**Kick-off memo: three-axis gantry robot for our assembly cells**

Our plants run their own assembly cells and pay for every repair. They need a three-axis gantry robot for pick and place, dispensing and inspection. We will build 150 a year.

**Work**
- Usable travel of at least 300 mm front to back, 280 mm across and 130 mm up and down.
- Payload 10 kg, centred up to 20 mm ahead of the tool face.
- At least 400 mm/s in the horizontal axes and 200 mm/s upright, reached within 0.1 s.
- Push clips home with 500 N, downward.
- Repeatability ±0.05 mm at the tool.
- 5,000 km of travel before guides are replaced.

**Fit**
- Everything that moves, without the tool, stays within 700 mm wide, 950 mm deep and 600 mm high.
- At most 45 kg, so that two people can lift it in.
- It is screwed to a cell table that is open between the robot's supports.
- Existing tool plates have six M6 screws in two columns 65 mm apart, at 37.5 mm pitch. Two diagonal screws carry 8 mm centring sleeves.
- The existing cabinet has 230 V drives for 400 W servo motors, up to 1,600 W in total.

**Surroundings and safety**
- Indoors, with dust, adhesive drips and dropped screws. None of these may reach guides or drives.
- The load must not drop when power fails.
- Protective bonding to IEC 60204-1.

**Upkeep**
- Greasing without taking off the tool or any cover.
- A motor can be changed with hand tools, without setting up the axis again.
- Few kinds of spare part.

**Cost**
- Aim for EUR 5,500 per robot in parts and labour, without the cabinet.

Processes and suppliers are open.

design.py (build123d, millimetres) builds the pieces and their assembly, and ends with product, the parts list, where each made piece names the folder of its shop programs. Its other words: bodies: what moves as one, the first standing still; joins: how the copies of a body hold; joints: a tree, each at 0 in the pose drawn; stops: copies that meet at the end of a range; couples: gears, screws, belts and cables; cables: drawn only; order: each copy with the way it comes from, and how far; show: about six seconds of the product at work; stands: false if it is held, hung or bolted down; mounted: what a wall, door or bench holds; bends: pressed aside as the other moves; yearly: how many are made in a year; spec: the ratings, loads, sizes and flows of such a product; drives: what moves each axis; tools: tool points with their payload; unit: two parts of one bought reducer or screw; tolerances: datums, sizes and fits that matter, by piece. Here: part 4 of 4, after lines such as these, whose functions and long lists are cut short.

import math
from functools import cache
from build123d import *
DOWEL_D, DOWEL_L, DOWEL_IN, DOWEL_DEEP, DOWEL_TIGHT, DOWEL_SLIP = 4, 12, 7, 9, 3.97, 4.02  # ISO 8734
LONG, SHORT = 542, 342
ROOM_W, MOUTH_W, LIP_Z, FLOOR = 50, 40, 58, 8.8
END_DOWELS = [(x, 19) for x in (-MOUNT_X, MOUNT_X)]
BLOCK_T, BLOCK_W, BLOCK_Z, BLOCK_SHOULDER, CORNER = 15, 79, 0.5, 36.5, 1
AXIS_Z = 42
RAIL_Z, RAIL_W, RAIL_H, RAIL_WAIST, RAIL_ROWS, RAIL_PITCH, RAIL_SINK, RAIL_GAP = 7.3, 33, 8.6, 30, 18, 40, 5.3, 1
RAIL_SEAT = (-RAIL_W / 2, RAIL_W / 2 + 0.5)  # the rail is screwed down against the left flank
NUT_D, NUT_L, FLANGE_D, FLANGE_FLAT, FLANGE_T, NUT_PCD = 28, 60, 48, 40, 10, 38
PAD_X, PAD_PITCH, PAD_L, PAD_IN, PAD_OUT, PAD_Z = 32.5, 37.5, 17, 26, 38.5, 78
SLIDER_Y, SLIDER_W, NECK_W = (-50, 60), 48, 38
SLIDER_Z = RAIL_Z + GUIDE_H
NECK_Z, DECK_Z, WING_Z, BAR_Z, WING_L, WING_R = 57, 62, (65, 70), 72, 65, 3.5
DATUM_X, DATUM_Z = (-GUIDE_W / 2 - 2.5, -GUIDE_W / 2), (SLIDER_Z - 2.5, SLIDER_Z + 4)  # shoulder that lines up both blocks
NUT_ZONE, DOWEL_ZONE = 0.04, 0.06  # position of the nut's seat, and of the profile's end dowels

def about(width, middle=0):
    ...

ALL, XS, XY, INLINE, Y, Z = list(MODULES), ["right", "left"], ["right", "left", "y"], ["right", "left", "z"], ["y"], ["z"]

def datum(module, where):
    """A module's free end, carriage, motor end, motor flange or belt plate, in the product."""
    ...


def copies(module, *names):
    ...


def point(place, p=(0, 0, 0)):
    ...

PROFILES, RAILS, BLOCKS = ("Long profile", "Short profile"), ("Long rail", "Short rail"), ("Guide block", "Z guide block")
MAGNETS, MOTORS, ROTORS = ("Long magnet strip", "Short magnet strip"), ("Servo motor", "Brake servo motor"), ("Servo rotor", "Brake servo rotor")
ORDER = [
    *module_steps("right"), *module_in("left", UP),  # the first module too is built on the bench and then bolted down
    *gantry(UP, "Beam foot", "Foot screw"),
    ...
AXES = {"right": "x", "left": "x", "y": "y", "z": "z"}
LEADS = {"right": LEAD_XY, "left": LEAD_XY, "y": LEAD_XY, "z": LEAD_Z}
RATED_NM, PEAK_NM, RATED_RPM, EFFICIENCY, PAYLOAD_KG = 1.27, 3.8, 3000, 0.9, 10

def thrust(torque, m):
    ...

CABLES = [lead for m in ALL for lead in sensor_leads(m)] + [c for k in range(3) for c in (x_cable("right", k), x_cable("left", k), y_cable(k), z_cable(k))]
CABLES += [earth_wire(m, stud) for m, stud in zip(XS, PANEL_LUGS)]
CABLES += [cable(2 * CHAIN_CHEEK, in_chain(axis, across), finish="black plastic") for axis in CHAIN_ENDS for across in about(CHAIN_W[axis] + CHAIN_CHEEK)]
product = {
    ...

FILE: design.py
    # The controller runs the two X motors as one pair. After a motor change it homes that axis on its home sensor, with Z raised first.
    # Rated and peak are what motor and screw can give. The Z drive is delivered with its torque limit at 0.7 N m, or 800 N:
    # pressing or crashing with a tool 20 mm ahead of the pads then rolls the Y blocks with 140 N m, under half of what they bear.
    "drives": [{"joint": AXES[m], "by": copies(m, *MOTORS, *ROTORS), "rated": thrust(RATED_NM, m), "peak": thrust(PEAK_NM, m),
                "speed": RATED_RPM / 60 * LEADS[m], "brake": m == "z"} for m in ALL],
    "tools": [{"on": copies("z", "Slider")[0], "at": point(datum("z", "carriage"), (0, 0, PAD_Z)), "payload_kg": PAYLOAD_KG}],
    # Rails, all from the separate cabinet through the connector panel:
    #   230 V three-phase from four servo drives, 2.6 A rated and 7.8 A peak each: a power cable (U, V, W, earth) to each motor.
    #   24 V 0.3 A from the brake relay: two more cores of the Z power cable, to the brake.
    #   5 V 0.2 A from each drive: an encoder cable (supply, battery and data pairs) to each motor.
    #   24 V 0.5 A from the controller's supply: a five-core cable (supply and three inputs) to each module's splitter, and a lead from there to each of its three sensors.
    #   Earth: each motor's core also earths the module that it is bolted to and the chain brackets on it, on bare faces. The cabinet's earth wire
    #   has the middle stud of the panel, and a wire of 2.5 mm2 runs from each of the other two to a base module.
    # The cabinet's breaker feeds the drives, and each drive trips when its motor is overloaded.
    # The stop button on the cabinet and the door of the user's guard take the torque off all four drives and let the brake close.
    # The Y chain carries the three cables of Z, and the X chain those of Y and Z; each is as long as half its stroke, its bend and a link or more.
    "cables": CABLES,
    "order": ORDER,
    "show": [
        {"move": {"x": -300, "y": -150, "z": 60}, "seconds": 1.3},
        {"move": {"z": -80}, "seconds": 0.8},
        {"move": {"z": 60}, "seconds": 0.8},
        {"move": {"x": -80, "y": 160}, "seconds": 1.2},
        {"move": {"z": -80}, "seconds": 0.8},
        {"move": {"x": 0, "y": 0, "z": 0}, "seconds": 1.1},
    ],
    # Nut and bearings come into line from one side of the rail: the slider's shoulder, and the flank of the profile's seat
    "tolerances": {
        "Slider": {"general": "ISO 2768-mK", "datums": [[0, 0, SLIDER_Z], [DATUM_X[1], 0, (DATUM_Z[0] + SLIDER_Z) / 2], [0, SLIDER_Y[0], (NECK_Z + DECK_Z) / 2]],
                   "features": [{"at": [0, SLIDER_Y[0] + FLANGE_T, AXIS_Z], "size": "H7", "position": NUT_ZONE}]},
        **{name: {"general": "ISO 2768-mK", "datums": [[0, length / 2, RAIL_Z], [RAIL_SEAT[0], length / 2, (RAIL_Z + FLOOR) / 2], [0, BLOCK_T + length, RAIL_Z / 2]],
                  "features": [{"at": [x, y, z], "position": DOWEL_ZONE} for x, z in END_DOWELS for y in about(length - DOWEL_DEEP, BLOCK_T + length / 2)]}
           for name, length in zip(PROFILES, (LONG, SHORT))},
    },
    "stands": False,
    # Screwed to the user's table, which is open or lower between the base modules, where the column passes over the work
    "mounted": ["Long profile-1", "Long profile-2", "Connector panel-1", "X chain fixed end-1"],
    "spec": {"grams": 37000, "volts": 230, "watts": 1600},
}
